Hand-over after the visit to the cell builder

The customer supplies laser cladding cells to machine builders, who set them into their own lines. They need a floor-standing six-axis industrial robot arm, delivered with the cladding head mounted and its hoses guided. Some lines will later swap the head for heavier tools. They expect 1,000 a year.

What they need:

- Payload 120 kg, reach 2.7 m to the wrist centre. The load's centre of gravity may lie 250 mm ahead of the tool face and 200 mm off its axis.
- It must work all round itself, with no dead sector.
- At least 100°/s on the three main axes and 160°/s on the three wrist axes.
- Return to a taught point within 0.1 mm.
- With the tool off, the wrist must enter an opening 320 mm wide and 280 mm high, 600 mm deep.
- Whole machine under 1,250 kg, for their lifting gear.
- Tool face to ISO 9409-1-125. The cladding head weighs 3.3 kg and bolts on with four M8 screws on a 112 x 44 mm rectangle. Its hose bundle is 50 mm across.
- Their floor plates are 850 mm square. From the centre, eight M24 holes lie at (±222, ±316) and (±316, ±222) mm, with two 20 mm pins on one diagonal, 385 mm out. Connectors may overhang the rear edge.
- 400 V supply from a separate cabinet. Drives, connectors and electronics to IP65, as metal powder and splashes are about.
- A power cut must not let the arm drop.

On our side: we are a machining and assembly works. We cannot grind gear flanks, and our milled seats above 100 mm diameter hold H9 at best.

**Design reasoning**

**What the load asks of each joint**

I number the axes A1 (vertical) to A6 (tool). 120 kg weighs 1,177 N. With the centre of gravity 250 ahead and 200 aside, and the tool face 215 mm from the wrist centre, the load sits √(465² + 200²) = 506 mm from A5. That is 596 N m on A5, and on A4 when the wrist is bent. A6 sees 1,177 x 0.2 = 235 N m.

For reach I take a shoulder 330 mm out from A1, a link arm of 1,150 and a forearm of 1,220 whose axis lies 115 above the elbow: 330 + 1,150 + √(1,220² + 115²) = 2,705 mm. A2 stops 5° above level, which leaves 2,701. Stretched out, the load puts 2.0 kN m on the elbow and 3.4 kN m on the shoulder. The arm's own weight adds about 4 kN m at the shoulder by estimate, so A2 must hold some 7.5 kN m.

**Holding up the shoulder**

A main motor with a 174 mm flange gives 30 N m at standstill. Through a ratio of 235 at 85% efficiency that is 5.99 kN m: too little alone. A counterweight that takes 7 of the 7.5 kN m on a 0.5 m lever would need about 1,400 kg, more than the whole machine may weigh. I choose a bought hydropneumatic cylinder between the column's tail and a pin 200 mm from A2. Its ring area, 58 bore less 32 rod, is 1,838 mm², so 200 bar pulls 37 kN. With the arm nearly level the lever is 194 mm, which gives 7.1 kN m. With the arm upright the lever shrinks to about 20 mm, where little help is needed. Unloaded and stretched, the drive has to hold the arm down with about 3 kN m, which it can.

**Where the wrist motors go**

A motor on the A5 axis would start where that reducer ends, 122 mm from the middle, and add 158 mm. With 104 mm on the other side, that exceeds the 320 mm opening. So all three wrist motors sit on the forearm's rear face, and long shafts drive forward.

Each shaft is a 30 x 2 steel tube, hinged on splines 805 mm apart. It first whirls at about 7,400 rpm; the fastest motor runs at 5,160. A solid 30 mm bar would whirl near 5,600, too close. Spur pairs in the entry housing bring the three lines onto concentric shafts: a hollow input for A4, a tube for A5 and a 15 mm shaft inside it for A6. Mitre gears turn the last two at the wrist centre. The A6 line then goes over three spur gears in a side case and a second mitre pair.

**Drives**

Every axis has a cycloidal reducer with its own main bearing, and a servomotor with a spring-applied brake, which closes in a power cut.

| Axis | Total ratio | Needed at rest, N m | Rated, N m | Top speed |
|---|---|---|---|---|
| A1 | 223 | inertia only | 4,400 | 120°/s |
| A2 | 235 | stretched: about 400 loaded, 3,000 unloaded | 5,990 | 115°/s |
| A3 | 221 | about 2,900 with the forearm | 4,400 | 120°/s |
| A4 | 160 | about 640 | 885 | 190°/s |
| A5 | 166 | about 640 | 900 | 180°/s |
| A6 | 119 | 235 | 412 | 260°/s |

A1 swings 120 x 3.17² = 1,200 kg m² of load and, by estimate, as much arm again. Its 10,000 N m peak stops that from full speed in half a second. Its bearing takes 20 kN m of tilting; the stretched arm gives about 9.5.

**Going all round**

Cables outside the column would wrap round it, so A1 is hollow, with a steel sleeve of 80 mm bore. The cables twist 185° over 600 mm, or 308° a metre, and I buy cable rated for 360. To keep the bundle small, the six resolver cables end in a box on the column. Only six motor cables, an earth wire and one data cable pass through A1.

A fixed stop would leave a dead sector. A slider on a rod, carried along by a dog on the column, lets the axis run to about 186° either way. A2, A3 and A5 meet polyurethane buffers just past their ranges; A4 and A6 are limited by the controller alone.

**Castings**

Base, column, link arm, neck and swing housing are sand-cast ductile iron. Cores give hollow, curved shapes that plate would need many welds for, and 1,000 a year carries the patterns. Stock of 4 mm on the large machined faces and drafted walls follow from that.

The link arm stands on the robot's right, which leaves room for the A2 and A3 motors on the left. A fork on both sides would need two aligned hubs at each end. Between its hubs, 830 mm up, the arm is a box about 158 x 200 with 17 mm walls. Even the full 14.9 kN m stopping torque bends it to only 26 MPa, so stiffness and sound casting set the wall.

The arm housing and entry housing are A356-T6. Iron would weigh 2.6 times as much, more than a metre out from A2. The price is softer threads: the A3 motor's M12 screws are 40 long, with 24 mm in the aluminium.

**Gears we cannot grind**

The mitre gears are bought ground. Our spur gears are tempered 42CrMo4, finish-hobbed, with an induction-hardened skin that distorts little. The A1 pinion runs at 14 m/s, so noise is a point to test.

Its centre distance also floats in two H9 seats. I thin the pinion's teeth by 0.16 and the wheel's by 0.04. That 0.2 mm at 126 mm radius, divided by 53, is 0.1 minute of arc at A1, or 0.08 mm at full reach. Centres 0.2 mm too wide would make it 0.14 mm.

**Head, hoses and small parts**

The head hangs on a bracket welded from laser-cut plates. A tube mast with a printed holder and two rings of 56 mm bore on the forearm guide the hose bundle. A separate conduit follows the link arm from the column. Brackets are laser-cut and bent; shafts and sleeves are turned and ground at their seats.

**Building and servicing it**

The base gets its sleeve and drag stop, then the column with the A1 reducer, screwed on from below. Link arm, balancer and arm housing follow. The wrist is built on a bench, where shims set the mitre gears, and slides on as a unit. The shafts and wrist motors go in from the rear, so a motor can be changed without opening the wrist. Each gear room can be filled and drained. Gauge cartridges on all six axes restore the zero.

**Check against the brief**

- Payload and reach: met, 120 kg at 2,701 mm, with every joint below its rated torque at rest. The arm's own weight is estimated and must be weighed.
- All round: met, ±185°, if the builder leaves enough slack in the hoses outside the column.
- Speeds: the ratios allow them; the slowest are 115 and 180°/s, against 100 and 160. A2 then turns its motor at 4,500 of 4,600 rpm, where less than rated torque is left. With the arm stretched they aren't shown: to lift the load at 100°/s, A3's motor must give 2,900 x 1.75 / 0.85 = 6.0 kW, and to press the unloaded arm down against the cylinder, A2's must give 3,000 x 1.75 / 0.85 = 6.2 kW. Both are rated at 5.4. Their short-time torque at that speed has to be worked out from the maker's curve before release. Cycle times under full load are to be tested.
- 0.1 mm: to be tested. Approached from both sides, the A1 mesh alone uses 0.08 mm, or up to 0.14 with wide centres, and the gears of A6 have about 0.8 minutes of arc of play. Points should be taught from one side. Wide centres alone would miss the target, so the controller, which the model lacks, must bring every axis into a taught point from the side on which it was taught, which costs a little cycle time.
- Opening: met, 280 x 236 mm over the first 600 mm, in 320 x 280.
- Mass: met, 1,095 kg with bracket and head, under 1,250.
- Tool face, head screws and floor pattern: met, with M10 threads on a 125 mm circle, four M8 on 112 x 44 mm, and the eight M24 holes and two pins at the places asked for; the foot is 754 mm square, on plates of 850.
- Supply: met on the robot, whose six motors are 400 V types. The separate cabinet isn't in the model and has to be specified.
- Hoses: guides met, with 6 mm of play, but missed as delivered, since the builder fits the head's fibre and feed hoses. We must thread the bundle through its guides before dispatch, which adds assembly time. Its slack over the wrist, and how far A4 and A6 may turn with it, have to be worked out first.
- IP65: to be tested on motors, plugs, gear rooms and resolver box. The cable ways through the castings are open and drain, so powder can enter them and wear the twisting cables. Covers that still let water out have to be worked out before release.
- Power cut: brakes on all axes; holding is to be tested. It isn't shown yet, as the brakes' torque is not specified. At rest A2 and A3 each ask for about 13 N m at the motor (3,000 / 235 and 2,900 / 221), and stopping a moving arm asks for more; the brakes must be sized for both.

One more trade-off: the buffers carry a drive leaning on them at rated torque, but must be renewed after a crash at full speed. The stops of A1, A2 and A3 must still halt the fully loaded arm in that crash, and this need is missed. A1's has to take ½ x 3,100 x 2.09² = 6.8 kJ, as its spinning motor and gears add some 700 kg m² to load and arm. Over the 20 mm of its buffer that means at least 340 kN. The travel and strength of all three stops have to be worked out and tested, and they may grow heavier. The model that follows has neither these stops, nor the covers of the cable ways, nor the threaded hose bundle yet. Its release waits for the stops, the covers, the sizing of the brakes and the torque check on A2 and A3.

design.py (build123d, millimetres) builds the pieces and their assembly, and ends with product, the parts list, where each made piece names the folder of its shop programs. Its other words: bodies: what moves as one, the first standing still; joins: how the copies of a body hold; joints: a tree, each at 0 in the pose drawn; stops: copies that meet at the end of a range; loops: pins that close a linkage; couples: gears, screws, belts and cables; followers: pushed along until they touch; order: each copy with the way it comes from, and how far; show: about six seconds of the product at work; stands: false if it is held, hung or bolted down; mounted: what a wall, door or bench holds; pushed: stays until it is moved on; yearly: how many are made in a year; spec: the ratings, loads, sizes and flows of such a product; drives: what moves each axis; tools: tool points with their payload; harnesses: wires and cables with their ends, holds and runs, cut to length. Part 1 of 5:

FILE: design.py
"""Six-axis industrial robot, 120 kg at 2.7 m, with hose carrier and process head."""
import math
from collections import namedtuple
from functools import cache

from build123d import *


# ---------------------------------------------------------------- axes and pose
A2_OUT, A2_HIGH, LINK_LENGTH, ELBOW_OFFSET, FOREARM_LENGTH, HAND_LENGTH = 330, 645, 1150, 115, 1220, 215
POSE = {"A1": 0, "A2": -139, "A3": 144, "A4": 0, "A5": 12, "A6": 0}
LIMITS = {"A1": (-185, 185), "A2": (-140, -5), "A3": (-120, 168), "A4": (-350, 350), "A5": (-125, 125), "A6": (-350, 350)}
ZERO_POSE = {"A1": -20, "A2": -120, "A3": 110, "A4": 0, "A5": 0, "A6": 0}  # in which the axes are mastered


def link_frames(angles):
    """Each link's own frame: x along the link, y to the robot's left."""
    base = Rot(0, 0, -90)
    column = base * Rot(0, 0, -angles["A1"])
    link = column * Pos(A2_OUT, 0, A2_HIGH) * Rot(0, angles["A2"], 0)
    arm = link * Pos(LINK_LENGTH, 0, 0) * Rot(0, angles["A3"], 0)
    entry = arm * Pos(FOREARM_LENGTH, 0, ELBOW_OFFSET)
    neck = entry * Rot(angles["A4"], 0, 0)
    swing = neck * Rot(0, angles["A5"], 0)
    flange = swing * Pos(HAND_LENGTH, 0, 0) * Rot(angles["A6"], 0, 0)
    return {"base": base, "column": column, "link arm": link, "arm": arm, "entry": entry, "neck": neck, "swing": swing, "flange": flange}


BASE, COLUMN, LINK, ARM, ENTRY, NECK, SWING, FLANGE = link_frames(POSE).values()

# ---------------------------------------------------------------- standards and features
PITCH = {3: 0.5, 4: 0.7, 5: 0.8, 6: 1, 8: 1.25, 10: 1.5, 12: 1.75, 16: 2, 18: 1.5}  # ISO 261; M18 is fine
CLEARANCE = {3: 3.4, 4: 4.5, 5: 5.5, 6: 6.6, 8: 9, 10: 11, 12: 13.5, 16: 17.5, 24: 26}  # ISO 273
CAP_HEAD = {3: (5.5, 2.5), 4: (7, 3), 5: (8.5, 4), 6: (10, 5), 8: (13, 6), 10: (16, 8), 12: (18, 10), 16: (24, 14)}  # ISO 4762: head, key
STOCK = 4  # on the machined faces of castings
LEAD_IN = 0.8  # chamfer at the mouth of a seat
PLAY = 0.04  # off a pilot or sliding seat
GRIP, SLIP = 0.03, 0.02  # on a ground press seat (twice IT6 up to 30), and off a ground push fit
FACE_RING, FACE_GROOVE = (108, 3), (106, 114.3, 2.3)  # O-ring: bore and cord. Its groove (ISO 3601-2): inside, outside, depth
PORT_FACE_D, PORT_FACE_DEPTH = 30, 2  # spot face for the seal of a plug M18x1.5 (DIN 3852-1)
WAYS = {"+X": ((0, 1, 0), (1, 0, 0)), "-X": ((0, 1, 0), (-1, 0, 0)), "+Y": ((1, 0, 0), (0, 1, 0)),
        "-Y": ((1, 0, 0), (0, -1, 0)), "+Z": ((1, 0, 0), (0, 0, 1)), "-Z": ((1, 0, 0), (0, 0, -1))}

# Round cuts that go down from their spots. kind: drill, HSS drill, tap, tap through, ream, pocket (flat floor), seat (a fit, with a lead-in)
# or cone (a long lead-in alone, where the mouth is left as cast).
# A pocket leaves an island of that diameter standing; a fine thread gives its pitch.
Holes = namedtuple("Holes", "spots d depth kind island pitch", defaults=["drill", 0, None])
DRILL_POINT = {"drill": 140, "ream": 140, "HSS drill": 118}
# A face cut down to its plane, over a rectangle about the plane's origin.
Flat = namedtuple("Flat", "plane length width height radius", defaults=[2 * STOCK, 0])


class Screws:
    """A screwed joint. The spots lie on the tapped face and look toward the heads.

    Screws engage 1 to 1.5 diameters, and about 2 where they are fully tightened in cast aluminium or hold in plastic."""

    def __init__(self, spots, size, length, grip):
        self.size, self.length, self.grip = size, length, grip
        self.heads = [spot.offset(grip) for spot in spots]
        self.threads = Holes(spots, size, length - grip + 2 * PITCH[size], "tap")
        self.through = Holes(spots, size, length - grip + 2, "tap through")
        self.clear = Holes(self.heads, CLEARANCE[size], grip + 0.5)

    def sunk(self, depth):
        return Holes([head.offset(depth) for head in self.heads], CAP_HEAD[self.size][0] + 2, depth, "pocket")


def facing(way, x=0, y=0, z=0):
    return Plane((x, y, z), *WAYS[way])


def polar(radius, angle):
    return radius * math.cos(math.radians(angle)), radius * math.sin(math.radians(angle))


def fourfold(quarter):
    return [(c * x - s * y, s * x + c * y, r) for c, s in ((1, 0), (0, 1), (-1, 0), (0, -1)) for x, y, r in quarter]


def spots(plane, *points):
    return [Plane(plane.from_local_coords(point), plane.x_dir, plane.z_dir) for point in points]


def corners(plane, length, width):
    return spots(plane, *[(u * length / 2, v * width / 2) for u, v in ((1, 1), (-1, 1), (-1, -1), (1, -1))])


def pair(plane, apart):
    return spots(plane, (-apart / 2, 0), (apart / 2, 0))


def ring(plane, radius, angles):
    return spots(plane, *[polar(radius, angle) for angle in angles])


def evenly(count, start=0):
    return [start + 360 * k / count for k in range(count)]


def grouped(middles, count, step):
    return [middle + step * (k - (count - 1) / 2) for middle in middles for k in range(count)]


def on(plane, place):
    """The plane that lies at a place in another plane's coordinates."""
    return Plane(plane.location * place)


def tangent(plane, radius, angle, way):
    """On a circle, looking along it: anticlockwise (1) or clockwise (-1)."""
    return on(plane, Rot(0, 0, angle) * Pos(radius, 0, 0) * Rot(-90 * way, 0, 0))


def radial(plane, radius, angle):
    """On a circle, looking outward."""
    return on(plane, Rot(0, 0, angle) * Pos(radius, 0, 0) * Rot(0, 90, 0))


def oil_ports(planes, depth):
    """Bores and threads for taper plugs M10x1."""
    return {"plug bores": Holes(planes, 8, depth), "plug threads": Holes(planes, 10, 11, "tap", pitch=1)}


def seal_lead_in(d, height, way=1, stock=0):
    """The cone of 18 degrees over which a seal's lip is pushed onto its track (DIN 3760)."""
    return [(d / 2 - 1, height), ((d + stock) / 2, height + way * 3 * (1 + stock / 2))]


def faced(planes, d, height=2 * STOCK):
    return Holes([plane.offset(height) for plane in planes], d, height, "pocket")


def face_groove(plane, gap=0):
    """The groove of a face O-ring, less the gap that the two faces leave. It squeezes the cord by 23% and is 74% full."""
    return Holes([plane], FACE_GROOVE[1], FACE_GROOVE[2] - gap, "pocket", FACE_GROOVE[0])


def dowel_slot(plane, d, depth):
    """It holds a dowel across the plane's x only, and takes up the scatter of its distance along it."""
    return Flat(plane.offset(-depth), d + 2, d + SLIP, depth, 0.45 * d)


def turned(profile, plane=Plane.XY, mode=Mode.ADD):
    """Revolves (radius, height) or (radius, height, fillet) corners about the plane's normal."""
    return revolve(Face(outline(on(plane, Rot(90, 0, 0)), profile)), Axis(plane.origin, plane.z_dir), mode=mode)


def stepped(steps, bore=0, edge=0.5):
    """The profile of a shaft or bush from (diameter, from, to) steps, chamfered at both ends."""
    points = [(d / 2, z) for d, low, high in steps for z in (low, high)]
    (r0, z0), (r1, z1) = points[0], points[-1]
    inside = [(bore / 2 + edge, z1), (bore / 2, z1 - edge), (bore / 2, z0 + edge), (bore / 2 + edge, z0)] if bore else [(0, z1), (0, z0)]
    return [(r0 - edge, z0), (r0, z0 + edge), *points[1:-1], (r1, z1 - edge), (r1 - edge, z1), *inside]


def tube(d, low, high, bore=0, plane=Plane.XY, mode=Mode.ADD):
    return turned([(bore / 2, low), (d / 2, low), (d / 2, high), (bore / 2, high)], plane, mode)


def outline(plane, points, radius=0):
    """A closed outline on a plane. Corners are rounded by radius, or by their own third number."""
    path = []
    for before, here, after in zip([points[-1], *points], points, [*points[1:], points[0]]):
        r, corner = here[2] if len(here) > 2 else radius, Vector(here[:2])
        a, b = (Vector(before[:2]) - corner).normalized(), (Vector(after[:2]) - corner).normalized()
        half = math.radians(a.get_angle(b)) / 2
        arc = [a * (r / math.tan(half)), (a + b).normalized() * (r / math.sin(half) - r), b * (r / math.tan(half))] if r else [Vector()]
        path.append([plane.from_local_coords(corner + step) for step in arc])
    edges = []
    for here, after in zip(path, [*path[1:], path[0]]):
        edges += [Edge.make_three_point_arc(*here)] if len(here) > 1 else []
        edges.append(Edge.make_line(here[-1], after[0]))
    return Wire(edges)


def oblong(length, width, u=0, v=0):
    return [(u + a * length / 2, v + b * width / 2) for a, b in ((1, 1), (-1, 1), (-1, -1), (1, -1))]


def egg(plane, u0, v0, r0, u1, v1, r1):
    """The outline round two circles."""
    way = math.degrees(math.atan2(v1 - v0, u1 - u0))
    spread = math.degrees(math.acos((r0 - r1) / math.hypot(u1 - u0, v1 - v0)))
    big = [plane.from_local_coords(Vector(u0, v0) + Vector(polar(r0, way + a))) for a in (spread, 180, -spread)]
    small = [plane.from_local_coords(Vector(u1, v1) + Vector(polar(r1, way + a))) for a in (-spread, 0, spread)]
    return Wire([Edge.make_three_point_arc(*big), Edge.make_line(big[2], small[0]), Edge.make_three_point_arc(*small), Edge.make_line(small[2], big[0])])


def even(rows, count):
    """Rows at even steps, on curves that pass through the given ones and never overshoot them."""
    steps = [b[0] - a[0] for a, b in zip(rows, rows[1:])]
    rates = [[(v - u) / h for u, v in zip(a, b)] for a, b, h in zip(rows, rows[1:], steps)]
    slopes = [rates[0], *([2 * p * q / (p + q) if p * q > 0 else 0 for p, q in zip(a, b)] for a, b in zip(rates, rates[1:])), rates[-1]]
    result = []
    for i in range(count):
        s, k = i * sum(steps) / (count - 1), 0
        while k < len(steps) - 1 and s > steps[k]:
            s, k = s - steps[k], k + 1
        t, h = s / steps[k], steps[k]
        result.append([(1 + 2 * t) * (1 - t) ** 2 * a + t * (1 - t) ** 2 * h * p + t * t * (3 - 2 * t) * b + t * t * (t - 1) * h * q
                       for a, b, p, q in zip(rows[k], rows[k + 1], slopes[k], slopes[k + 1])])
    return result


def lofted(outlines, mode=Mode.ADD, ruled=False):
    return loft([Face(wire) for wire in outlines], ruled=ruled, mode=mode)


def slab(plane, points, height, radius=0, mode=Mode.ADD):
    return extrude(Face(outline(plane, points, radius)), height, dir=plane.z_dir, mode=mode)


def pad(plane, length, width, depth, radius=8, draft=3, mode=Mode.ADD):
    """A cast pad with its top on the plane, growing downward by its draft."""
    more = depth * math.tan(math.radians(draft))
    return lofted([outline(plane, oblong(length, width), radius), outline(plane.offset(-depth), oblong(length + 2 * more, width + 2 * more), radius + more)], mode)


def boss(plane, d, depth, draft=4, mode=Mode.ADD):
    """A round cast boss with its top on the plane."""
    return turned([(0, 0), (d / 2, 0), (d / 2 + depth * math.tan(math.radians(draft)), -depth), (0, -depth)], plane, mode)


def lug(parting, points, below, above, radius=6, draft=2, mode=Mode.ADD):
    """A cast lug across the parting plane, drafted both ways."""
    us, vs = [p[0] for p in points], [p[1] for p in points]

    def drawn_in(height):
        less = 2 * abs(height) * math.tan(math.radians(draft))
        shrunk = [[c - less * ((c - min(cs)) / (max(cs) - min(cs)) - 0.5) for c, cs in zip(p, (us, vs))] for p in points]
        return outline(parting.offset(height), [tuple(p) for p in shrunk], radius)

    return lofted([drawn_in(height) for height in (-below, 0, above)], mode, ruled=True)


def dimple(plane, size, depth):
    """A three-cornered cast recess that points along the plane's x. Its walls are flat enough to be drawn at 45 degrees."""
    lofted([outline(plane.offset(height), [polar(size + 2.6 * height, angle) for angle in evenly(3)], 0.2 * size + 0.5 * height) for height in (-depth, 3)], Mode.SUBTRACT)


def roof(plane, half):
    """Drafts a face that stands across the parting: it falls away from the plane, both ways along the plane's x."""
    lean = half * math.tan(math.radians(1.2))
    slab(on(plane, Pos(0, half, 0) * Rot(90, 0, 0)), [(0, 0), (half, -lean), (half, 9), (-half, 9), (-half, -lean)], 2 * half, mode=Mode.SUBTRACT)


def cast_disc(plane, d, low, high):
    with BuildPart() as disc:
        tube(d, low - 1, high + 1, plane=plane)
        roof(plane.offset(high), d)
        roof(plane.offset(low).reverse(), d)
    add(disc.part)


def hole_profile(holes):
    r, depth = holes.d / 2, holes.depth
    if holes.kind == "tap":
        pitch = holes.pitch or PITCH[holes.d]
        core, end = r - pitch / 2, depth + 3 * pitch
        return [(0, 0), (r, 0), (r, -depth), (core, -depth), (core, -end), (0, -end - core * math.tan(math.radians(20)))]
    if holes.island:
        return [(holes.island / 2, 0), (r, 0), (r, -depth), (holes.island / 2, -depth)]
    if holes.kind == "cone":
        return [(0, 0), (r + depth * math.tan(math.radians(30)), 0), (r, -depth), (0, -depth)]
    if holes.kind == "seat":
        return [(0, 0), (r + LEAD_IN, 0), (r, -LEAD_IN), (r, -depth), (0, -depth)]
    return [(0, 0), (r, 0), (r, -depth), (0, -depth - r * math.tan(math.radians(90 - DRILL_POINT.get(holes.kind, 180) / 2)))]


def cutters(feature):
    if isinstance(feature, Flat):
        return [Solid.extrude(Face(outline(feature.plane, oblong(feature.length, feature.width), feature.radius)), feature.plane.z_dir * feature.height)]
    tool = Solid.revolve(Face(outline(Plane.XZ, hole_profile(feature))), 360, Axis.Z)
    return [tool.moved(spot.location) for spot in feature.spots]


def cut(*features):
    """Machines holes and flats into the part that is being built."""
    add([tool for feature in features for tool in cutters(feature)], mode=Mode.SUBTRACT)


def seen_from(plane, holes):
    """The same holes in the coordinates of a piece that stands on the plane."""
    return holes._replace(spots=[Plane(plane.location.inverse() * spot.location) for spot in holes.spots])


def spun(plane, angle):
    return on(plane, Rot(0, 0, angle))


# ---------------------------------------------------------------- reducers
# Heights run from the carrier's face into the unit. Screws: circle's radius, angles, size, length, grip.
Reducer = namedtuple("Reducer", "carrier_at case_at carrier_d body_d flange_d start flange_from flange_to length bore ratio carrier_screws case_screws")
BASE_TOP, SHOULDER_Y, ELBOW_Y, NECK_X, PITCH_Y, ROLL_X = 215, 26, -140, -279, 50, 199
REDUCERS = {
    "A1": Reducer(facing("+Z", z=BASE_TOP), facing("+Z", z=BASE_TOP), 300, 370, 440, 8, 25, 49, 110, 108, 53,
                  (125, evenly(12, 15), 16, 50, 28), (203, evenly(18, 10), 12, 40, 24)),
    "A2": Reducer(facing("-Y", A2_OUT, SHOULDER_Y, A2_HIGH), facing("-Y", y=SHOULDER_Y), 290, 330, 390, 10, 46, 70, 140, 54, 235,
                  (128, evenly(24, 7.5), 12, 40, 24), (180, evenly(30, 6), 12, 30, 12)),
    "A3": Reducer(facing("+Y", LINK_LENGTH, ELBOW_Y), facing("+Y", y=ELBOW_Y), 200, 240, 300, 23, 23, 55, 87, 30, 221,
                  (76, evenly(12, 15), 16, 45, 24), (135, evenly(20), 10, 40, 21)),
    "A4": Reducer(facing("-X", NECK_X), facing("-X", NECK_X), 164, 184, 228, 6, 36, 52, 96, 57, 45,
                  (73, grouped(evenly(4), 5, 15), 8, 25, 14), (104, grouped(evenly(4), 5, 9), 8, 30, 16)),
    "A5": Reducer(facing("+Y", y=PITCH_Y), facing("+Y", y=PITCH_Y), 146, 164, 164, 5, 5, 72, 72, 37, 71,
                  (65, grouped((90, 270), 6, 13), 8, 25, 13), (68, grouped((50, 130, 230, 310), 3, 15), 8, 20, 10)),
    "A6": Reducer(facing("-X", ROLL_X - HAND_LENGTH), facing("-X", ROLL_X), 112, 148, 176, 5, 15, 27, 35, 19, 51,
                  (49, evenly(8, 22.5), 8, 16, 7), (81, grouped(evenly(4), 4, 15), 6, 20, 12)),
}
CARRIER_SCREWS = {axis: Screws(ring(r.carrier_at.reverse(), *r.carrier_screws[:2]), *r.carrier_screws[2:]) for axis, r in REDUCERS.items()}
CASE_FACE = {axis: r.case_at.offset(r.flange_to).reverse() for axis, r in REDUCERS.items()}
CASE_SCREWS = {axis: Screws(ring(CASE_FACE[axis].reverse() if axis == "A5" else CASE_FACE[axis], *r.case_screws[:2]), *r.case_screws[2:])
               for axis, r in REDUCERS.items()}
CASE_SEAT = {axis: Holes([CASE_FACE[axis]], r.body_d, min(16, r.length - r.flange_to + 1), "seat") for axis, r in REDUCERS.items()}
PILOT_DEPTH = {"A1": 5, "A2": 6, "A3": 20, "A4": 4, "A5": 3, "A6": 3}
CARRIER_FACE = {axis: r.carrier_at.offset(PILOT_DEPTH[axis]) for axis, r in REDUCERS.items()}
CARRIER_SEAT = {axis: Holes([CARRIER_FACE[axis]], r.carrier_d, PILOT_DEPTH[axis], "seat") for axis, r in REDUCERS.items()}
A6_NOSE_D, A6_NOSE_LENGTH = 86, 10

# ---------------------------------------------------------------- motors and gears
# A servomotor stands on its flange, the shaft pointing down.
Motor = namedtuple("Motor", "square flange pilot circle screw screw_length body stator_to brake brake_to cap length shaft shaft_length key stator bore stack")
MAIN_MOTOR = Motor(174, 16, 114.3, 200, 12, 30, 160, 170, 136, 232, 110, 250, 32, 58, 10, 152, 105, 136)  # servo flange 174
WRIST_MOTOR = Motor(102, 8, 95, 115, 8, 20, 100, 112, 92, 152, 72, 158, 19, 40, None, 92, 62, 84)  # IEC 60072 FF115, with a splined shaft
AIR_GAP = 1
KEYS = {4: (4, 2.5, 1.8), 5: (3, 1.9, 1.2), 10: (8, 5, 3.3)}  # DIN 6885 by width, 5 in the low form of its part 3: height, depth in the shaft, depth in the hub
A1_MODULE, A1_WHEEL_TEETH, A1_PINION_TEETH, A1_GEAR_WIDTH = 3, 84, 20, 26
A1_MOTOR_X, A1_MOTOR_Z, A2_MOTOR_Y, A3_MOTOR_Y, ARM_REAR = -A1_MODULE * (A1_WHEEL_TEETH + A1_PINION_TEETH) / 2, 402, 50, 20, -142
MODULE, PINION_TEETH, SIDE_TEETH, GEAR_WIDTH, SIDE_GEAR_WIDTH = 2, 18, 29, 16, 14
# Off each tooth; the ground mitre gears are set to half of it by the choice of their shims. The five meshes of A6 lose 0.8 minutes of arc at the flange.
BACKLASH, SHIM = 0.04, 0.5
A1_BACKLASH = 0.16  # off each tooth of the A1 pinion, whose centre distance floats in the pilots of motor and reducer
# The wrist's three drive lines: the wheel's teeth, the line's angle about A4, the wheel's rear face, its bore and its key.
Line = namedtuple("Line", "teeth angle x bore key")
LINES = {"A4": Line(64, 13, -393, 50, 10), "A5": Line(42, 114, -411, 28, 5), "A6": Line(42, 246, -429, 13, 4)}
LINE_AT = {axis: polar(MODULE * (line.teeth + PINION_TEETH) / 2, line.angle) for axis, line in LINES.items()}
# Mitre gears, from their apex: module, teeth, face width, bore, where the bore begins, hub, the shoulder behind its shim, its nose, key.
# They are pressed on: the fit of the small ones alone holds 80 N m, against 24 in a stop.
Mitre = namedtuple("Mitre", "module teeth face bore bore_from hub end nose key")
BIG_MITRE, SMALL_MITRE = Mitre(2.5, 26, 10, 28, 36, 44, 58, 35, 5), Mitre(2, 20, 9, 12, 14, 24, 36, 20, 4)
MOTOR_AT = {
    "A1": spun(facing("+Z", A1_MOTOR_X, 0, A1_MOTOR_Z), 90),
    "A2": spun(facing("+Y", A2_OUT, A2_MOTOR_Y, A2_HIGH), 90),
    "A3": spun(facing("+Y", y=A3_MOTOR_Y), 90),
    **{axis: facing("-X", ARM_REAR, y, ELBOW_OFFSET + z) for axis, (y, z) in LINE_AT.items()},
}
SOCKET_SWIVEL = {"A1": 0, "A2": -135, "A3": 135, "A4": 0, "A5": -28, "A6": 6}
MOTORS = {axis: WRIST_MOTOR if axis in LINES else MAIN_MOTOR for axis in MOTOR_AT}
MOTOR_SCREWS = {axis: Screws(ring(MOTOR_AT[axis], m.circle / 2, evenly(4, 45)), m.screw, m.screw_length, m.flange) for axis, m in MOTORS.items()}
MOTOR_SCREWS["A3"] = Screws(MOTOR_SCREWS["A3"].threads.spots, MAIN_MOTOR.screw, 40, MAIN_MOTOR.flange)  # longer, as they hold in cast aluminium
MOTOR_SEAT = {axis: Holes([MOTOR_AT[axis]], m.pilot, 4, "seat") for axis, m in MOTORS.items()}
MOTOR_LAND = {axis: Flat(MOTOR_AT[axis], m.square + 4, m.square + 4, 2 * STOCK, 26) for axis, m in MOTORS.items()}
MOTOR_GROOVE = {axis: face_groove(MOTOR_AT[axis].offset(-4), 1) for axis, m in MOTORS.items() if m is MAIN_MOTOR}
CARRIER_GROOVE = {axis: face_groove(REDUCERS[axis].carrier_at) for axis in ("A2", "A4", "A5")}
BEARINGS = {"6000": (10, 26, 8), "6001": (12, 28, 8), "7202": (15, 35, 11), "6005": (25, 47, 12), "6906": (30, 47, 9), "6810": (50, 65, 7)}  # ISO 15

# ---------------------------------------------------------------- cable and conduit clamps
ROOT_D, TRUNK_D, BRANCH_D, CONDUIT_D, DATA_D, CLAMP_WALL, CLAMP_FOOT, CLAMP_LENGTH, BRACKET_THICK = 34, 29, 22, 42, 6, 9, 10, 30, 6
SWIVEL = Pos(0, 0, 34) * Rot(0, 0, 12) * Rot(-18, 0, 0)  # the ring of the swivel holder leads the conduit away from the elbow


def clamp_screws(plane, bore):
    """A clamp stands on the plane, with its bore along the plane's y."""
    return Screws(pair(plane, bore + 2 * CLAMP_WALL + 14), 6, 16, CLAMP_FOOT)


# ---------------------------------------------------------------- end stops and mastering
# Buffers of hard polyurethane stand 1 to 2 degrees past the ranges. They bear the drives' rated torques (21 MPa at most) and catch an axis
# that is jogged or let down on them; after a crash at full speed they are renewed.
Buffer = namedtuple("Buffer", "d high stud stud_length")
MAIN_BUFFER, WRIST_BUFFER = Buffer(50, 30, 10, 12), Buffer(40, 10, 6, 8)
HORN_R, HORN_Y, HORN_WIDTH, HORN_ANGLES, A2_BUFFER_R, FRONT_STOP_ANGLE, REAR_STOP_ANGLE = 228, -70, 46, (-62, 50), 224, -66.6, 200
HORN_PLANE = facing("-Y", A2_OUT, HORN_Y, A2_HIGH)
# The drag stop of A1: the column's dog takes a slider along a rod to a buffer, which lets the axis pass 180 degrees either way.
DRAG_AT, DRAG_ROD_D, DRAG_TRAVEL, DRAG_BUFFER, DRAG_EAR = facing("+Y", -246, 0, 242), 30, 56, (50, 20), 24
SLIDER, FINGER = (42, 44, 43), (20, 48, 8)  # across, along the rod, high; the finger's thickness, top and corners
DRAG_SPAN = SLIDER[1] / 2 + DRAG_TRAVEL + DRAG_BUFFER[1]
DOG_AT, DOG_SIZE = facing("+X", 262, 0, 291), (36, 40)
# A gauge cartridge on each axis. The gauge that is screwed onto it presses its pin into a notch on the next link, which gives the resolver its zero.
CARTRIDGE_REACH, CARTRIDGE_GAP, A4_GAUGE_R, A4_GAUGE_ANGLE = 38, 2, 128, 4.5
Cartridge = namedtuple("Cartridge", "frame seat notched")
CARTRIDGES = {
    "A1": Cartridge("column", on(Plane.XY, Rot(0, 0, 137) * Pos(284, 0, 332)), "base"),
    "A2": Cartridge("column", radial(HORN_PLANE, 235, FRONT_STOP_ANGLE - 10), "link arm"),
    "A3": Cartridge("link arm", facing("-Y", LINK_LENGTH + 10, -175, -176), "arm"),
    "A4": Cartridge("entry", radial(facing("+X", -274), A4_GAUGE_R, A4_GAUGE_ANGLE), "neck"),
    "A5": Cartridge("swing", facing("+Y", -96, 88.5), "neck"),
    "A6": Cartridge("swing", facing("-X", 156, 0, -REDUCERS["A6"].case_screws[0]), "flange"),
}


def cartridge_hole(axis, depth):
    seat = [CARTRIDGES[axis].seat]
    return {f"{axis} cartridge bore": Holes(seat, 6.2, depth), f"{axis} cartridge thread": Holes(seat, 8, 10, "tap", pitch=1)}


def notch(axis):
    """A centre-drilled cone under the cartridge's pin."""
    frames, (frame, seat, notched) = link_frames(ZERO_POSE), CARTRIDGES[axis]
    return Holes([Plane(frames[notched].inverse() * frames[frame] * seat.offset(-CARTRIDGE_REACH).location)], 6, CARTRIDGE_GAP + 1, "HSS drill")


# ---------------------------------------------------------------- base
FOOT_SQUARE, FOOT_FLAT, FOOT_HIGH, ANCHOR = 754, 218, 32, (222, 316)
BELL = [(0, 10), (352, 10), (346, 38, 12), (290, 84, 60), (212, 170, 70), (200, 220 + STOCK), (0, 220 + STOCK)]
BELL_ROOM = [(0, -44), (316, -44), (322, -STOCK), (318, 30, 12), (274, 68, 50), (191, 160, 40), (184, 187 - STOCK, 8), (42, 187 - STOCK), (40, 260), (0, 260)]
BOX_REAR, BOX_FRONT, BOX_WIDTH, BOX_HIGH, BOX_WALL, BOX_FLOOR, TUNNEL_TOP = -450, -275, 240, 285, 18, 28, 212
PANEL_AT, PANEL_SIZE, PANEL_WINDOW = facing("-X", BOX_REAR, 0, 142), (232, 268), (190, 228)
HATCH_AT, HATCH_SIZE, HATCH_WINDOW = facing("+Z", (BOX_REAR + BOX_FRONT) / 2, 0, BOX_HIGH), (168, 232), (124, 170)
COVER_THICK, PANEL_THICK, GASKET_THICK, GASKET_GAP = 3, 5, 4, 2.5  # the covers are screwed down on spacers, and squeeze their foam by 37%
SPACERS = {4: (4.3, 6), 6: (6.4, 10), 8: (8.4, 12)}  # by screw: bore, outside
PANEL_SCREWS = Screws([*corners(PANEL_AT, 212, 248), *pair(PANEL_AT, 212)], 6, 16, PANEL_THICK + GASKET_GAP)
HATCH_SCREWS = Screws(corners(HATCH_AT, 148, 186), 6, 12, COVER_THICK + GASKET_GAP)
EARTH_SCREW = Screws(spots(PANEL_AT, (-106, 70)), 8, 20, PANEL_THICK + GASKET_GAP + 1.6)  # on bare faces, for the lug of the 16 mm2 bond
MOTOR_INLET_AT, DATA_INLET_AT = spots(PANEL_AT.offset(PANEL_SCREWS.grip), (-12, 80), (76, 40))
MOTOR_INLET_SCREWS = Screws(corners(MOTOR_INLET_AT, 130, 32), 4, 10, 5)  # housing size 24 B
DATA_INLET_SCREWS = Screws(corners(DATA_INLET_AT, 20, 20), 3, 8, 3)  # M23 flange
BASE_CLAMP_AT, BASE_CLIP_AT = spun(facing("+Z", -325, -12, BOX_FLOOR), 90), spun(facing("+Z", -325, 58, BOX_FLOOR), 90)
# The floor pan carries the slack of the cables that twist through A1. Its four ears lie in pockets of the floor face; the gap round it drains.
PAN_AT, PAN_HALF, PAN_EAR, PAN_SCREW_R = spun(facing("-Z", z=10), 45), 300, 12, 332
PAN_SCREWS = Screws(ring(PAN_AT, PAN_SCREW_R, evenly(4)), 6, 12, COVER_THICK)
SLEEVE_D, SLEEVE_BORE, SLEEVE_FLANGE, SLEEVE_TOP = 90, 80, (110, 6), 412
# The oil of A1 drains through the reducer's carrier and a drilled way in the base.
DRAIN_AT, DRAIN_PORT, DRAIN_RING = ring(REDUCERS["A1"].carrier_at, 135, [270])[0], facing("-Y", 0, -208, 199), (14, 2)
DRAG_RAIL = Flat(spun(facing("+Z", DRAG_AT.origin.X, 0, CARRIER_FACE["A1"].origin.Z), 90), 140, 36)
FORK_PADS_AT = corners(facing("+Z", z=52), 260, 664)  # for the brackets by which a fork lift takes the robot
ANCHOR_SPOTS = [*corners(facing("+Z", z=FOOT_HIGH - 2), 2 * ANCHOR[0], 2 * ANCHOR[1]), *corners(facing("+Z", z=FOOT_HIGH - 2), 2 * ANCHOR[1], 2 * ANCHOR[0])]
BASE_CUTS = {
    "floor face": faced([facing("-Z")], 960),
    "reducer face": faced([CARRIER_FACE["A1"]], 420),
    "carrier seat": CARRIER_SEAT["A1"],
    "sleeve seat": Holes([REDUCERS["A1"].carrier_at], *SLEEVE_FLANGE, "seat"),
    "carrier spot faces": faced(CARRIER_SCREWS["A1"].heads, 30),
    "carrier holes": CARRIER_SCREWS["A1"].clear,
    "anchor spot faces": faced(ANCHOR_SPOTS, 50, STOCK),
    "anchor holes": Holes(ANCHOR_SPOTS, CLEARANCE[24], FOOT_HIGH - 1.5, "pocket"),
    "locating holes": Holes(ring(facing("+Z", z=FOOT_HIGH), 385, (45, 225)), 20, FOOT_HIGH + 2, "ream"),
    "pan pockets": faced(PAN_SCREWS.threads.spots, 40, PAN_AT.origin.Z),
    "pan threads": PAN_SCREWS.threads,
    "panel threads": PANEL_SCREWS.threads,
    "hatch threads": HATCH_SCREWS.threads,
    "earth thread": EARTH_SCREW.threads,
    "clamp threads": clamp_screws(BASE_CLAMP_AT, ROOT_D).threads,
    "clip threads": clamp_screws(BASE_CLIP_AT, DATA_D).threads,
    "fork threads": Holes([spot for plane in FORK_PADS_AT for spot in pair(spun(plane, 90), 40)], 12, 18, "tap"),
    "drain ring seat": Holes([DRAIN_AT], DRAIN_RING[0] + 2 * DRAIN_RING[1], 1.5, "pocket"),
    "drain way": Holes([DRAIN_AT], 10, 18),
    "drain bore": Holes([DRAIN_PORT], 12, 79),
    "drain thread": Holes([DRAIN_PORT], 18, 17, "tap"),
    "drag rail": DRAG_RAIL,
    "rod bores": Holes([plane.offset(DRAG_SPAN + DRAG_EAR + 2) for plane in (DRAG_AT, DRAG_AT.reverse())], DRAG_ROD_D, DRAG_EAR + 5, "pocket"),
    "A1 notch": notch("A1"),
}

# ---------------------------------------------------------------- column
RING_Z, DECK_Z, RIM_Z = CASE_FACE["A1"].origin.Z, 394, 614
FOOT_RING = [(0, RING_Z - STOCK), (221, RING_Z - STOCK), (220, 358, 30), (176, DECK_Z, 40), (0, DECK_Z)]
GEAR_ROOM = [(0, 220), (185 - STOCK, 220), (185 - STOCK, RING_Z + 12), (190, RING_Z + 20), (190, 345, 20), (160, 373, 20), (48, 373), (48, 420), (0, 420)]
# Drum: y on the axis, slant of the section, radius about A2, then x, z and radius of its heel.
DRUM_ROWS = [(20 - STOCK, 0, 195, 10, 425, 76), (80, 6, 193, -10, 420, 74), (125, 11, 189, 5, 420, 72), (152, 12, 182, 60, 432, 72), (166, 12, 171, 135, 468, 76)]
DRUM_ROOM_ROWS = [(62, 0, 150, 192, 498, 68), (100, 8, 150, 170, 474, 62), (140, 12, 150, 106, 464, 62)]
DRUM_WINDOW = (156, 215, 530, 70)
# Bowl: z, then x, y and radius of its belly and of its tail.
BOWL_ROWS = [(350, -10, 30, 145, -118, 5, 120), (440, -40, 45, 163, -220, 8, 130), (530, -48, 52, 170, -345, -26, 92), (RIM_Z, -50, 54, 172, -420, -52, 66)]
BOWL_ROOM_ROWS = [(A1_MOTOR_Z + STOCK, -30, 40, 140, -170, 4, 110), (460, -42, 46, 148, -218, 6, 110), (540, -48, 52, 154, -300, -12, 90), (650, -50, 54, 157, -305, -14, 88)]
BALANCER_PIVOT, BALANCER_Y, BALANCER_LEVER, EYE_WIDTH, PIN_D, PIN_LENGTH = (-430, 590), -195, 200, 44, 40, 116
PIVOT_FACE = facing("-Y", BALANCER_PIVOT[0], BALANCER_Y + EYE_WIDTH / 2 + 0.2, BALANCER_PIVOT[1])
PIVOT_PIN_AT = PIVOT_FACE.offset(EYE_WIDTH + 0.4)
PIN_GROOVE = (36, -104.5, -95.5)  # a set screw stands in it
PIN_LOCK = facing("+Y", 0, PIN_GROOVE[0] / 2 + 12, sum(PIN_GROOVE[1:]) / 2).location
A2_BUFFERS_AT = [tangent(HORN_PLANE, A2_BUFFER_R, REAR_STOP_ANGLE, -1), tangent(HORN_PLANE, A2_BUFFER_R, FRONT_STOP_ANGLE, 1)]
FRONT_STOP_THICK = 100  # behind its buffer
DRUM_RIB = [(170, -58, 0), (185, -58, 0), (192, -38, 30), (205, -24, 12), (205, 24, 12), (192, 38, 30), (185, 58, 0), (170, 58, 0)]
FLANK_Y = 238
FLANK_RIBS_AT, FLANK_BOSS_PITCH = [facing("+Y", x, FLANK_Y, 480) for x in (14, 109)], 98
TAIL_RECESS_AT = on(facing("+Y", -422, 27, 586), Rot(0, -32, 0))
TOP_BRACKET_AT = facing("+Z", 84, -14, RIM_Z + 1)
TOP_BRACKET_SCREWS = Screws(pair(spun(TOP_BRACKET_AT, 90), 36), 8, 16, BRACKET_THICK)
TOP_CLAMP_AT, TOP_CLIP_AT, DOWN_CLAMP_AT = [facing("-X", ROOT_D / 2 + CLAMP_WALL, y, 660) for y in (0, 76, 152)]
LOOP_CLAMP_AT = on(facing("+Z", 222, -192, 345), Rot(0, -28, 0) * Rot(0, 0, -90))
OUTRIGGER_AT = facing("+Z", -50, -160, 420)
OUTRIGGER_SCREWS = Screws(pair(spun(OUTRIGGER_AT, 90), 36), 8, 16, BRACKET_THICK)
COLUMN_HOLDER_AT = spun(facing("+Z", -50, -360, 420 + BRACKET_THICK), 90)
RESOLVER_POSTS_AT, GLAND_PITCH = spun(facing("+Z", -386, 18, 644), 32), 22
RESOLVER_BOX_SCREWS = Screws(pair(RESOLVER_POSTS_AT, 6 * GLAND_PITCH), 6, 16, 5)
A1_FILLER = facing("-Y", 0, PORT_FACE_DEPTH - FLANK_Y, 366)  # the oil of A1 stands up to it, over the lower 16 mm of the motor's gears
# Holes that drain the column and hold it for machining. Where the wall slopes, the drill starts on a cast flat land
DRAIN_LANDS_AT = [*pair(spun(facing("+Z", -298, 5, 433), 90), 70), facing("+Z", 392, -15, 449)]
FIXTURE_LANDS_AT, DRILL_LAND = [facing("+Y", -300, 101, 585), facing("+Y", -240, 138, 585)], (20, 22)
COLUMN_CUTS = {
    "A1 face": faced([CASE_FACE["A1"]], 460),
    "A1 seat": CASE_SEAT["A1"]._replace(depth=19),
    "A1 threads": CASE_SCREWS["A1"].threads,
    "A1 motor land": MOTOR_LAND["A1"],
    "A1 motor seat": MOTOR_SEAT["A1"],
    "A1 motor groove": MOTOR_GROOVE["A1"],
    "A1 motor threads": MOTOR_SCREWS["A1"].threads,
    "seal seat": Holes([facing("+Z", z=A1_MOTOR_Z + STOCK)], 110, 12, "seat"),
    "A2 face": faced([CARRIER_FACE["A2"]], 400),
    "A2 seat": CARRIER_SEAT["A2"],
    "A2 groove": CARRIER_GROOVE["A2"],
    "A2 holes": CARRIER_SCREWS["A2"].clear,
    "A2 motor land": faced([MOTOR_AT["A2"]], 278),
    "A2 motor seat": MOTOR_SEAT["A2"],
    "A2 motor groove": MOTOR_GROOVE["A2"],
    "A2 motor threads": MOTOR_SCREWS["A2"].through._replace(depth=25),
    "pivot face": faced([PIVOT_FACE], 110),
    "pivot bore": Holes([PIVOT_FACE], PIN_D, PIN_LENGTH - EYE_WIDTH - 0.4, "seat"),
    "lock hole": Holes([on(PIVOT_PIN_AT, PIN_LOCK).offset(18)], CLEARANCE[8], 14),
    "lock threads": Holes([on(PIVOT_PIN_AT, PIN_LOCK).offset(4)], 8, 16, "tap through"),
    "buffer threads": Holes(A2_BUFFERS_AT, MAIN_BUFFER.stud, 16, "tap"),
    "bracket threads": TOP_BRACKET_SCREWS.threads,
    "clamp threads": clamp_screws(LOOP_CLAMP_AT, TRUNK_D).threads,
    "outrigger threads": OUTRIGGER_SCREWS.threads,
    "box posts": faced(RESOLVER_BOX_SCREWS.threads.spots, 30, STOCK),
    "box threads": RESOLVER_BOX_SCREWS.threads,
    "port face": faced([A1_FILLER], PORT_FACE_D, STOCK),
    "port bore": Holes([A1_FILLER], 12, 80),
    "port thread": Holes([A1_FILLER], 18, 14, "tap"),
    "flank threads": Holes([spot for plane in FLANK_RIBS_AT for spot in pair(spun(plane, 90), FLANK_BOSS_PITCH)], 10, 16, "tap"),
    **cartridge_hole("A1", 22),
    **cartridge_hole("A2", 34),
    "drain holes": Holes([*pair(spun(facing("+Z", -262, 5, A1_MOTOR_Z + STOCK), 90), 70), facing("+Z", 196, -152, 330), *DRAIN_LANDS_AT], 9, 56),
    "fixture holes": Holes([*spots(CARRIER_FACE["A2"].offset(STOCK), (-155, -155), (-115, -177)),
                            *[facing("-Y", spot.origin.X, -120, spot.origin.Z) for spot in FIXTURE_LANDS_AT], *FIXTURE_LANDS_AT], 9, 44),
}

# ---------------------------------------------------------------- link arm
# x, half width at the inner and the outer corner, then y of the inner ridge, inner corner, outer corner and outer ridge.
LINK_ROWS = [(-125, 132, 126, -72, -80, -156, -226), (-45, 180, 170, -64, -72, -201, -255), (35, 184, 166, -58, -66, -243, -275), (120, 156, 140, -54, -64, -278, -297),
             (210, 125, 121, -68, -84, -301, -319), (310, 109, 109, -108, -124, -318, -340), (450, 102, 102, -139, -152, -332, -356),
             (600, 100, 100, -148, -160, -334, -358), (830, 100, 100, -146, -158, -316, -337), (1000, 110, 106, -134, -142, -272, -292),
             (1080, 126, 112, -128, -134, -240, -256), (1130, 136, 118, -128, -134, -222, -236)]
LINK_WALL, LINK_EDGE, SHOULDER_HUB_R, ELBOW_HUB_R = 17, 12, 195, 150
HUB_LIP_Y, HUB_FLOOR_Y, ELBOW_RECESS_D = -155, -136, 204
LINK_CHIN = [(-8, -285), (-117, HUB_LIP_Y - 1)]  # the slanted mouth of the cable window
LINK_WINDOW_AT = on(facing("-Y", *LINK_CHIN[1]), Rot(0, -50, 0))
LINK_WINDOW = [(14, -112, 0), (52, -112, 25), (106, 0, 90), (52, 112, 25), (14, 112, 0)]
BROW_AT = on(facing("-Y", LINK_LENGTH, -236), Rot(0, 20, 0))  # the slanted face of the elbow hub
ELBOW_FLOOR = facing("-Y", LINK_LENGTH, ELBOW_Y - CARRIER_SCREWS["A3"].grip)
EAR_FACE, EAR_R = facing("-Y", 0, -253, BALANCER_LEVER), 46
LINK_PADS_AT = [on(facing("-Y", x, y, -48), Rot(0, lean, 0) * Rot(3, 0, 0) * Rot(0, 0, 90)) for x, y, lean in ((180, -320, -13), (816, -349, -2))]
LINK_HOLDERS_AT = [LINK_PADS_AT[0], spun(LINK_PADS_AT[1], 14)]
LINK_BOSSES_AT, LINK_BOSS_D = corners(facing("-Y", 513, -347), 134, 156), 28
CARTRIDGE_EAR_AT = CARTRIDGES["A3"].seat.offset(3)
TONGUES_AT = [facing("-Y", -105, HUB_FLOOR_Y), spun(ELBOW_FLOOR, 180)]
TONGUE_SCREWS = Screws([spot for plane in TONGUES_AT for spot in pair(plane, 24)], 6, 12, BRACKET_THICK)
LINK_PORTS = spots(facing("-Y", -118, HUB_FLOOR_Y + PORT_FACE_DEPTH), (0, 50), (0, -50))  # for the oil of A2
LINK_EARTH_SCREW = Screws([facing("-Y", -88, HUB_FLOOR_Y, -70)], 5, 8, 1)  # it holds a lug on a bare spot
LINK_CUTS = {
    "A2 face": faced([CASE_FACE["A2"]], 400),
    "A2 seat": CASE_SEAT["A2"]._replace(depth=19),
    "A2 threads": CASE_SCREWS["A2"].threads,
    "A3 face": faced([CARRIER_FACE["A3"]], 310),
    "A3 seat": CARRIER_SEAT["A3"],
    "A3 floor": faced([ELBOW_FLOOR], 182),
    "A3 holes": CARRIER_SCREWS["A3"].clear,
    "ear face": faced([EAR_FACE], 74, 12),
    "pin bore": Holes([EAR_FACE], PIN_D, PIN_LENGTH + 1, "seat"),
    "lock hole": Holes([on(EAR_FACE, PIN_LOCK).offset(18)], CLEARANCE[8], 14),
    "lock thread": Holes([on(EAR_FACE, PIN_LOCK).offset(4)], 8, 16, "tap through"),
    "earth thread": LINK_EARTH_SCREW.threads,
    "holder threads": Holes([spot for plane in LINK_HOLDERS_AT for spot in clamp_screws(plane, CONDUIT_D).threads.spots], 6, 12, "tap"),
    "boss threads": Holes(LINK_BOSSES_AT, 8, 12, "tap"),
    **cartridge_hole("A3", 26),
    "A2 notch": notch("A2"),
    "tongue threads": TONGUE_SCREWS.threads,
    "port faces": faced(LINK_PORTS, PORT_FACE_D, STOCK),
    "oil ports": Holes([port.offset(PORT_FACE_DEPTH) for port in LINK_PORTS], 18, 25, "tap through"),
}

# ---------------------------------------------------------------- arm housing
# x, right and left side, bottom and top, the upper chamfer, the lower chamfer across and high, corner radius.
ARM_ROWS = [(ARM_REAR - STOCK, -80, 138, 2, 228, 12, 12, 12, 10), (60, -80, 130, -8, 230, 26, 30, 50, 14), (230, -88, 118, -18, 222, 40, 48, 90, 20),
            (400, -101, 114, -6, 222, 46, 58, 88, 30), (580, -111, 115, -3, 227, 56, 65, 80, 56), (742, -115, 115, -1, 231, 66, 66, 66, 100)]
ARM_WALL, ARM_REAR_WALL, ARM_FRONT, TUBE_D, SPIGOT_D, SPIGOT_HIGH, SHAFT_WAY_D = 11, 16, 752, 236, 224, 4, 40
PAD_X, PAD_TOP, PAD_SIZE = (43, 381), 253, (44, 96)
PAD_BLEND_ROWS = [(12, 22, 46, 3), (28, 28, 51, 7), (44, 48, 60, 14)]
PADS_AT = [facing("+Z", x, 0, PAD_TOP) for x in PAD_X]
PAD_SCREWS = Screws([spot for plane in PADS_AT for spot in spots(plane, (6, -32), (6, 32))], 8, 16, BRACKET_THICK)
STOP_BLOCK, A3_BUFFER_R = (166, 240, 6, 42, -135), 200  # from and to radius, from and to angle, outer face
A3_BUFFERS_AT = [on(tangent(facing("-Y", y=-110), A3_BUFFER_R, angle, way), Rot(way * 2, 0, 0)) for angle, way in ((STOP_BLOCK[2], -1), (STOP_BLOCK[3], 1))]
STOP_POCKET_AT = on(facing("-Y", y=STOP_BLOCK[4] + 14), Rot(0, 0, sum(STOP_BLOCK[2:4]) / 2) * Pos(A3_BUFFER_R - 3, 0, 0))
ELBOW_BRACKET_AT, HANGER_AT = facing("-Y", 340, -103, 156), facing("-Y", 428, -110, 102)
ELBOW_BRACKET_SCREWS = Screws(pair(ELBOW_BRACKET_AT, 36), 8, 16, BRACKET_THICK)
HANGER_SCREWS = Screws(pair(spun(HANGER_AT, 90), 24), 6, 12, BRACKET_THICK)
ELBOW_CLAMP_AT = spun(facing("-Z", 335, -185, 133), -122)
ARM_HOLDER_AT = spun(facing("-Z", HANGER_AT.origin.X, -52, -19), -30)
BELLY_CLAMP_AT, SIDE_CLAMP_AT = spun(facing("-Z", 325, 0, -22), -25), spun(facing("+Y", 20, 138, 140), 90)
ARM_MOUTH = facing("+X", ARM_FRONT, 0, ELBOW_OFFSET)
WRIST_SCREWS = Screws(ring(ARM_MOUTH, REDUCERS["A4"].case_screws[0], grouped(evenly(4), 2, 54)), 8, 170, 153)
WRIST_DOWEL_AT = on(ARM_MOUTH, Rot(0, 0, 225) * Pos(103, 0, 0))  # the spigot centres the wrist, and this dowel clocks it in a radial slot
ARM_PORTS = [radial(facing("-Y", y=-53), ELBOW_HUB_R + 1.5, angle) for angle in (207, 315)]  # for the oil of A3
# The fixture's bolts lie sunk under the faces that are milled; the reducer and the wrist motors cover their heads' seats
HUB_BOLTS_AT = ring(CASE_FACE["A3"], REDUCERS["A3"].case_screws[0], (189, 261, 333))
TIE_BOLTS_AT = [facing("-X", ARM_REAR, y, ELBOW_OFFSET + z) for y, z in ((46, 10), (-10, 23), (-10, -23))]
ARM_CUTS = {
    "A3 face": faced([CASE_FACE["A3"]], 316),
    "A3 seat": CASE_SEAT["A3"]._replace(depth=34),
    "A3 threads": CASE_SCREWS["A3"].threads,
    "hub bolt holes": Holes(HUB_BOLTS_AT, 8.5, 112),
    "hub bolt seats": Holes(HUB_BOLTS_AT, 16, 6, "HSS drill"),
    "tie bolt holes": Holes(TIE_BOLTS_AT, CLEARANCE[6], ARM_REAR_WALL + 1),
    "tie bolt seats": Holes(TIE_BOLTS_AT, 20, 7, "HSS drill"),
    "A3 motor land": MOTOR_LAND["A3"],
    "A3 motor seat": MOTOR_SEAT["A3"],
    "A3 motor groove": MOTOR_GROOVE["A3"],
    "port bores": Holes(ARM_PORTS, 10, 36, "HSS drill"),
    "port threads": Holes(ARM_PORTS, 18, 15, "tap"),
    "A3 motor threads": MOTOR_SCREWS["A3"].through._replace(depth=25),
    "rear face": Flat(facing("-X", ARM_REAR, 29, 121), 240, 240, 14),
    **{f"{axis} motor seat": MOTOR_SEAT[axis] for axis in LINES},
    **{f"{axis} motor threads": MOTOR_SCREWS[axis].threads for axis in LINES},
    "front face": faced([ARM_MOUTH.offset(SPIGOT_HIGH)], TUBE_D + 10),
    "wrist seat": Holes([ARM_MOUTH.offset(SPIGOT_HIGH)], SPIGOT_D, SPIGOT_HIGH, "seat"),
    "wrist threads": WRIST_SCREWS.threads,
    "dowel hole": Holes([WRIST_DOWEL_AT], 8, 12, "ream"),
    "rear pad": Flat(PADS_AT[0], 60, 110),
    "front pad": Flat(PADS_AT[1], 60, 110),
    "belly pad": Flat(spun(BELLY_CLAMP_AT, 25), 100, 80),
    "pad threads": PAD_SCREWS.threads,
    "buffer threads": Holes([spot.offset(1) for spot in A3_BUFFERS_AT], MAIN_BUFFER.stud, 17, "tap"),
    "A3 notch": notch("A3"),
    "bracket threads": ELBOW_BRACKET_SCREWS.threads,
    "hanger threads": HANGER_SCREWS.threads,
    "belly clamp threads": clamp_screws(BELLY_CLAMP_AT, TRUNK_D).threads,
    "side clamp threads": clamp_screws(SIDE_CLAMP_AT, BRANCH_D).threads,
}

# ---------------------------------------------------------------- wrist, about its centre
ENTRY_REAR, ENTRY_WALL, ENTRY_ROOM_D, SEAL_ROOM = ARM_FRONT - FOREARM_LENGTH, 37, 172, 10
ENTRY_BEARINGS = ENTRY_REAR + SEAL_ROOM  # behind them lie circlips, then seals
# Two spacers of one length set each pinion's bearings 47 apart: the front one of A4 sits in a boss close to the teeth, the rear ones of A5 and A6 in bosses behind the wall.
# At rated torque the front ones carry 550, 670 and 340 N, and the worst lasts 18 000 hours at top speed.
PINION_SPACER, ENTRY_NOSE_D, ENTRY_STOCK, PINION_BOSS_D = (25.1, 30, 35), 184, 2.5, 60
BEARING_SPACER = (41, BEARINGS["6005"][1] - 0.2, PINION_SPACER[2])
ENTRY_NOSE, PINION_SEAT = ENTRY_REAR - PINION_SPACER[2], SEAL_ROOM + 2 * BEARINGS["6005"][2] + PINION_SPACER[2]
MOUTH_X = {"A4": ENTRY_REAR, "A5": ENTRY_NOSE, "A6": ENTRY_NOSE}
BORE_CLIPS = {47: (41.5, 49.5, 1.75), 26: (22, 27.2, 1.2)}  # DIN 472: inside, groove, thickness
WRIST_CENTRE = facing("+Z", FOREARM_LENGTH, 0, ELBOW_OFFSET)

ENTRY_BACK = facing("-X", ENTRY_REAR)
LINE_MOUTHS = [facing("-X", MOUTH_X[axis], *LINE_AT[axis]) for axis in LINES]
BORE_CLIPS_AT = {47: [mouth.offset(-SEAL_ROOM) for mouth in LINE_MOUTHS], 26: [ENTRY_BACK.offset(-SEAL_ROOM)]}
ENTRY_PORTS = [radial(facing("+X", -417), TUBE_D / 2, angle) for angle in (45, 270)]
ENTRY_CUTS = {
    "spot faces": faced([LINE_MOUTHS[0], ENTRY_BACK], 54, STOCK),
    "pinion bores": Holes(LINE_MOUTHS[1:], 42, PINION_SEAT + 5, "pocket"),
    "A4 pinion bore": Holes(LINE_MOUTHS[:1], 42, 93, "pocket"),
    "pinion bearing seats": Holes(LINE_MOUTHS, BEARINGS["6005"][1], PINION_SEAT, "seat"),
    "shaft bore": Holes([ENTRY_BACK], 22, ENTRY_WALL + 2, "pocket"),
    "shaft bearing seat": Holes([ENTRY_BACK], BEARINGS["6000"][1], SEAL_ROOM + BEARINGS["6000"][2], "seat"),
    **{f"circlip grooves {size}": faced(BORE_CLIPS_AT[size], groove, thick + 0.1) for size, (inside, groove, thick) in BORE_CLIPS.items()},
    "dowel slot": dowel_slot(Plane(WRIST_CENTRE.location.inverse() * WRIST_DOWEL_AT.reverse().location), 8, 10),
    "long holes": seen_from(WRIST_CENTRE, WRIST_SCREWS.clear),
    "reducer threads": CASE_SCREWS["A4"].threads,
    **oil_ports(ENTRY_PORTS, 34),
}
# Neck: x, half width, half height, corner radius.
NECK_ROWS = [(-272, 61, 61, 56), (-235, 58, 58, 46), (-170, 53, 53, 30), (-100, 48, 47, 22), (-20, 47, 45, 20)]
NECK_FLANGE_D, HEAD_D, HEAD_FLANGE_D, HEAD_RIGHT, CAP_D, CAP_AT = 176, 112, 158, -52, 72, facing("+X", 57)
NECK_PORTS = [radial(facing("+Y"), HEAD_D / 2, angle) for angle in (270, 90)]
NECK_CUTS = {
    "A4 face": faced([CARRIER_FACE["A4"]], NECK_FLANGE_D + 10),
    "A4 seat": CARRIER_SEAT["A4"],
    "A4 groove": CARRIER_GROOVE["A4"],
    "rear bearing seat": Holes([REDUCERS["A4"].carrier_at], *BEARINGS["6906"][1:], "seat"),
    "A4 screw face": faced([facing("+X", NECK_X + CARRIER_SCREWS["A4"].grip)], NECK_FLANGE_D + 10, 6)._replace(island=130),
    "A4 holes": CARRIER_SCREWS["A4"].clear,
    "A5 face": faced([CARRIER_FACE["A5"]], HEAD_FLANGE_D + 10),
    "A5 seat": CARRIER_SEAT["A5"],
    "A5 groove": CARRIER_GROOVE["A5"],
    "A5 spot faces": faced(CARRIER_SCREWS["A5"].heads, 16),
    "A5 holes": CARRIER_SCREWS["A5"].clear,
    "right face": faced([facing("-Y", y=HEAD_RIGHT)], HEAD_D + 10),
    "support seat": Holes([facing("-Y", y=HEAD_RIGHT)], BEARINGS["6810"][1], 15, "seat"),
    "cap seat": Holes([CAP_AT.offset(24)], CAP_D, 42, "seat"),
    "front bearing seat": Holes([facing("+X", -BIG_MITRE.end)], *BEARINGS["6906"][1:], "pocket"),
    **oil_ports(NECK_PORTS, 16),
    "A4 notch": notch("A4"),
    "A5 notch": notch("A5"),
}
CHEEK_D, CHEEK_FROM, CHEEK_TO, DOME_TOP = 196, 66, 130, 160
SIDE_STEP = MODULE * SIDE_TEETH
CROSS_X, CASE_IN, CASE_FLOOR, CASE_OUT, SIDE_GEAR_Y, LID_HIGH, LID_EDGE, SLEEVE_SEAT = 2 * SIDE_STEP, -54, -70, -90, -74, 14, 8, 50
# Swing housing: x, right and left side, half height, radius of the left corners.
SWING_ROWS = [(85, CASE_IN - STOCK, 122, 28, 12), (100, CASE_IN - STOCK, 116, 49, 26), (125, CASE_IN - STOCK, 102, 64, 40), (162, CASE_IN - STOCK, 82, 66, 56)]
CASE_OUTLINE = [(-62, 66, 60), (-62, -66, 60), (154, -56, 18), (154, 56, 18)]
CASE_AT, LID_AT = facing("-Y", y=CASE_IN), facing("-Y", y=CASE_OUT)
SIDE_CASE_SCREWS = Screws(corners(facing("-Y", CROSS_X + 1, CASE_IN), 18, 88), 8, 35, 23)
LID_SCREWS = Screws(spots(LID_AT, *[(x, side * z) for x, z in ((-28, 45), (50, 52), (141, 44)) for side in (1, -1)]), 5, 12, 5)
LID_GASKET_THICK, LID_GAP = 0.5, 0.4
LID_DOWELS_AT = spots(LID_AT, (-48, 0), (84, 42))  # the lid takes the second in a hole, and the first in a slot that points to it
LID_SLOT_AT = Plane(LID_DOWELS_AT[0].origin, LID_DOWELS_AT[1].origin - LID_DOWELS_AT[0].origin, -LID_AT.z_dir)
# Each gear room of the wrist takes a measured fill, and is turned to drain it.
DOME_PORT, BEVEL_PORTS = facing("+Y", y=DOME_TOP - 3), pair(spun(facing("+Y", 128, 97), 90), 24)
SIDE_CASE_PORTS = [radial(facing("+Y", 20, -79), 62.5, angle) for angle in (270, 90)]
A5_BUFFERS_AT = [tangent(facing("-Y"), 94, side * (178.5 - LIMITS["A5"][1]), side).offset(-NECK_ROWS[3][2] - WRIST_BUFFER.high) for side in (1, -1)]
SWING_CUTS = {
    "A5 seat": Holes([facing("-Y", y=CHEEK_FROM)], REDUCERS["A5"].body_d, CASE_FACE["A5"].origin.Y - CHEEK_FROM, "pocket"),
    "A5 lead-in": Holes([facing("-Y", y=CHEEK_FROM - 1)], REDUCERS["A5"].body_d, 5, "cone"),
    "A5 groove": face_groove(CASE_FACE["A5"]),
    "A5 counterbores": CASE_SCREWS["A5"].sunk(24),
    "A5 holes": CASE_SCREWS["A5"].clear,
    "port face": faced([DOME_PORT], 26),
    "oil port": Holes([DOME_PORT], 18, 14, "tap through"),
    "plug faces": faced(BEVEL_PORTS, 18, 12),
    **oil_ports(BEVEL_PORTS, 78),
    "buffer threads": Holes(A5_BUFFERS_AT, WRIST_BUFFER.stud, 10, "tap"),
    "rim notches": faced(ring(facing("+Y", y=116), CHEEK_D / 2, (90, 270)), 22, 26),
    "A5 cartridge recess": faced([CARTRIDGES["A5"].seat], 20, 54),
    **cartridge_hole("A5", 24),
    **cartridge_hole("A6", 17),
    "case face": Flat(facing("-Y", 114.5, CASE_IN), 80, 150),
    "sleeve seat": Holes([facing("-Y", CROSS_X, CASE_IN + 1.5)], SLEEVE_SEAT, 44.5, "seat"),
    "sleeve groove": Holes([facing("-Y", CROSS_X, CASE_IN)], SLEEVE_SEAT + 5.4, 1.5, "pocket"),
    "case threads": SIDE_CASE_SCREWS.threads,
    "A6 face": faced([CASE_FACE["A6"]], 190),
    "A6 seat": CASE_SEAT["A6"],
    "A6 threads": CASE_SCREWS["A6"].threads,
}
SIDE_CASE_CUTS = {
    "sleeve seats": Holes(spots(facing("-Y", y=CASE_FLOOR), (0, 0), (CROSS_X, 0)), SLEEVE_SEAT, CASE_IN - CASE_FLOOR + 0.5, "seat"),
    "idler seat": Holes([facing("-Y", SIDE_STEP, CASE_FLOOR)], *BEARINGS["6001"][1:], "seat"),
    "idler relief": Holes([facing("-Y", SIDE_STEP, CASE_FLOOR)], 23, 9, "pocket"),
    "counterbores": SIDE_CASE_SCREWS.sunk(CASE_IN - CASE_OUT - SIDE_CASE_SCREWS.grip),
    "holes": SIDE_CASE_SCREWS.clear,
    "lid threads": LID_SCREWS.threads,
    "dowel holes": Holes(LID_DOWELS_AT, 4, 8, "ream"),
    **oil_ports(SIDE_CASE_PORTS, 31),
}
LID_CUTS = {
    "joint face": Flat(facing("+Y", 47, CASE_OUT), 240, 150),
    "idler seat": Holes([facing("+Y", SIDE_STEP, CASE_OUT)], BEARINGS["6001"][1], BEARINGS["6001"][2] + 0.2, "seat"),
    "idler relief": Holes([facing("+Y", SIDE_STEP, CASE_OUT)], 23, 9, "pocket"),
    "dowel hole": Holes([LID_DOWELS_AT[1].reverse()], 4, 6, "ream"),
    "dowel slot": dowel_slot(LID_SLOT_AT, 4, 6),
    "counterbores": LID_SCREWS.sunk(8),
    "holes": LID_SCREWS.clear,
}
TOOL_FACE, TOOL_FLANGE_D, TOOL_BORE, TOOL_COLLAR_D = facing("+X"), 160, 80, 170  # ISO 9409-1-125: centring diameters 160 h8 and 80 H7
TOOL_SCREWS = Screws(ring(TOOL_FACE, 62.5, evenly(12, 90)[1:]), 10, 25, 12)  # ISO 9409-1-125-11-M10
TOOL_DOWEL_AT = ring(TOOL_FACE, 62.5, [90])[0]
TOOL_FLANGE_CUTS = {
    "tool threads": TOOL_SCREWS.through._replace(depth=20),
    "dowel hole": Holes([TOOL_DOWEL_AT], 10, 11, "ream"),
    "counterbores": CARRIER_SCREWS["A6"].sunk(9)._replace(d=14),
    "holes": CARRIER_SCREWS["A6"].clear,
    "A6 notch": notch("A6"),
}
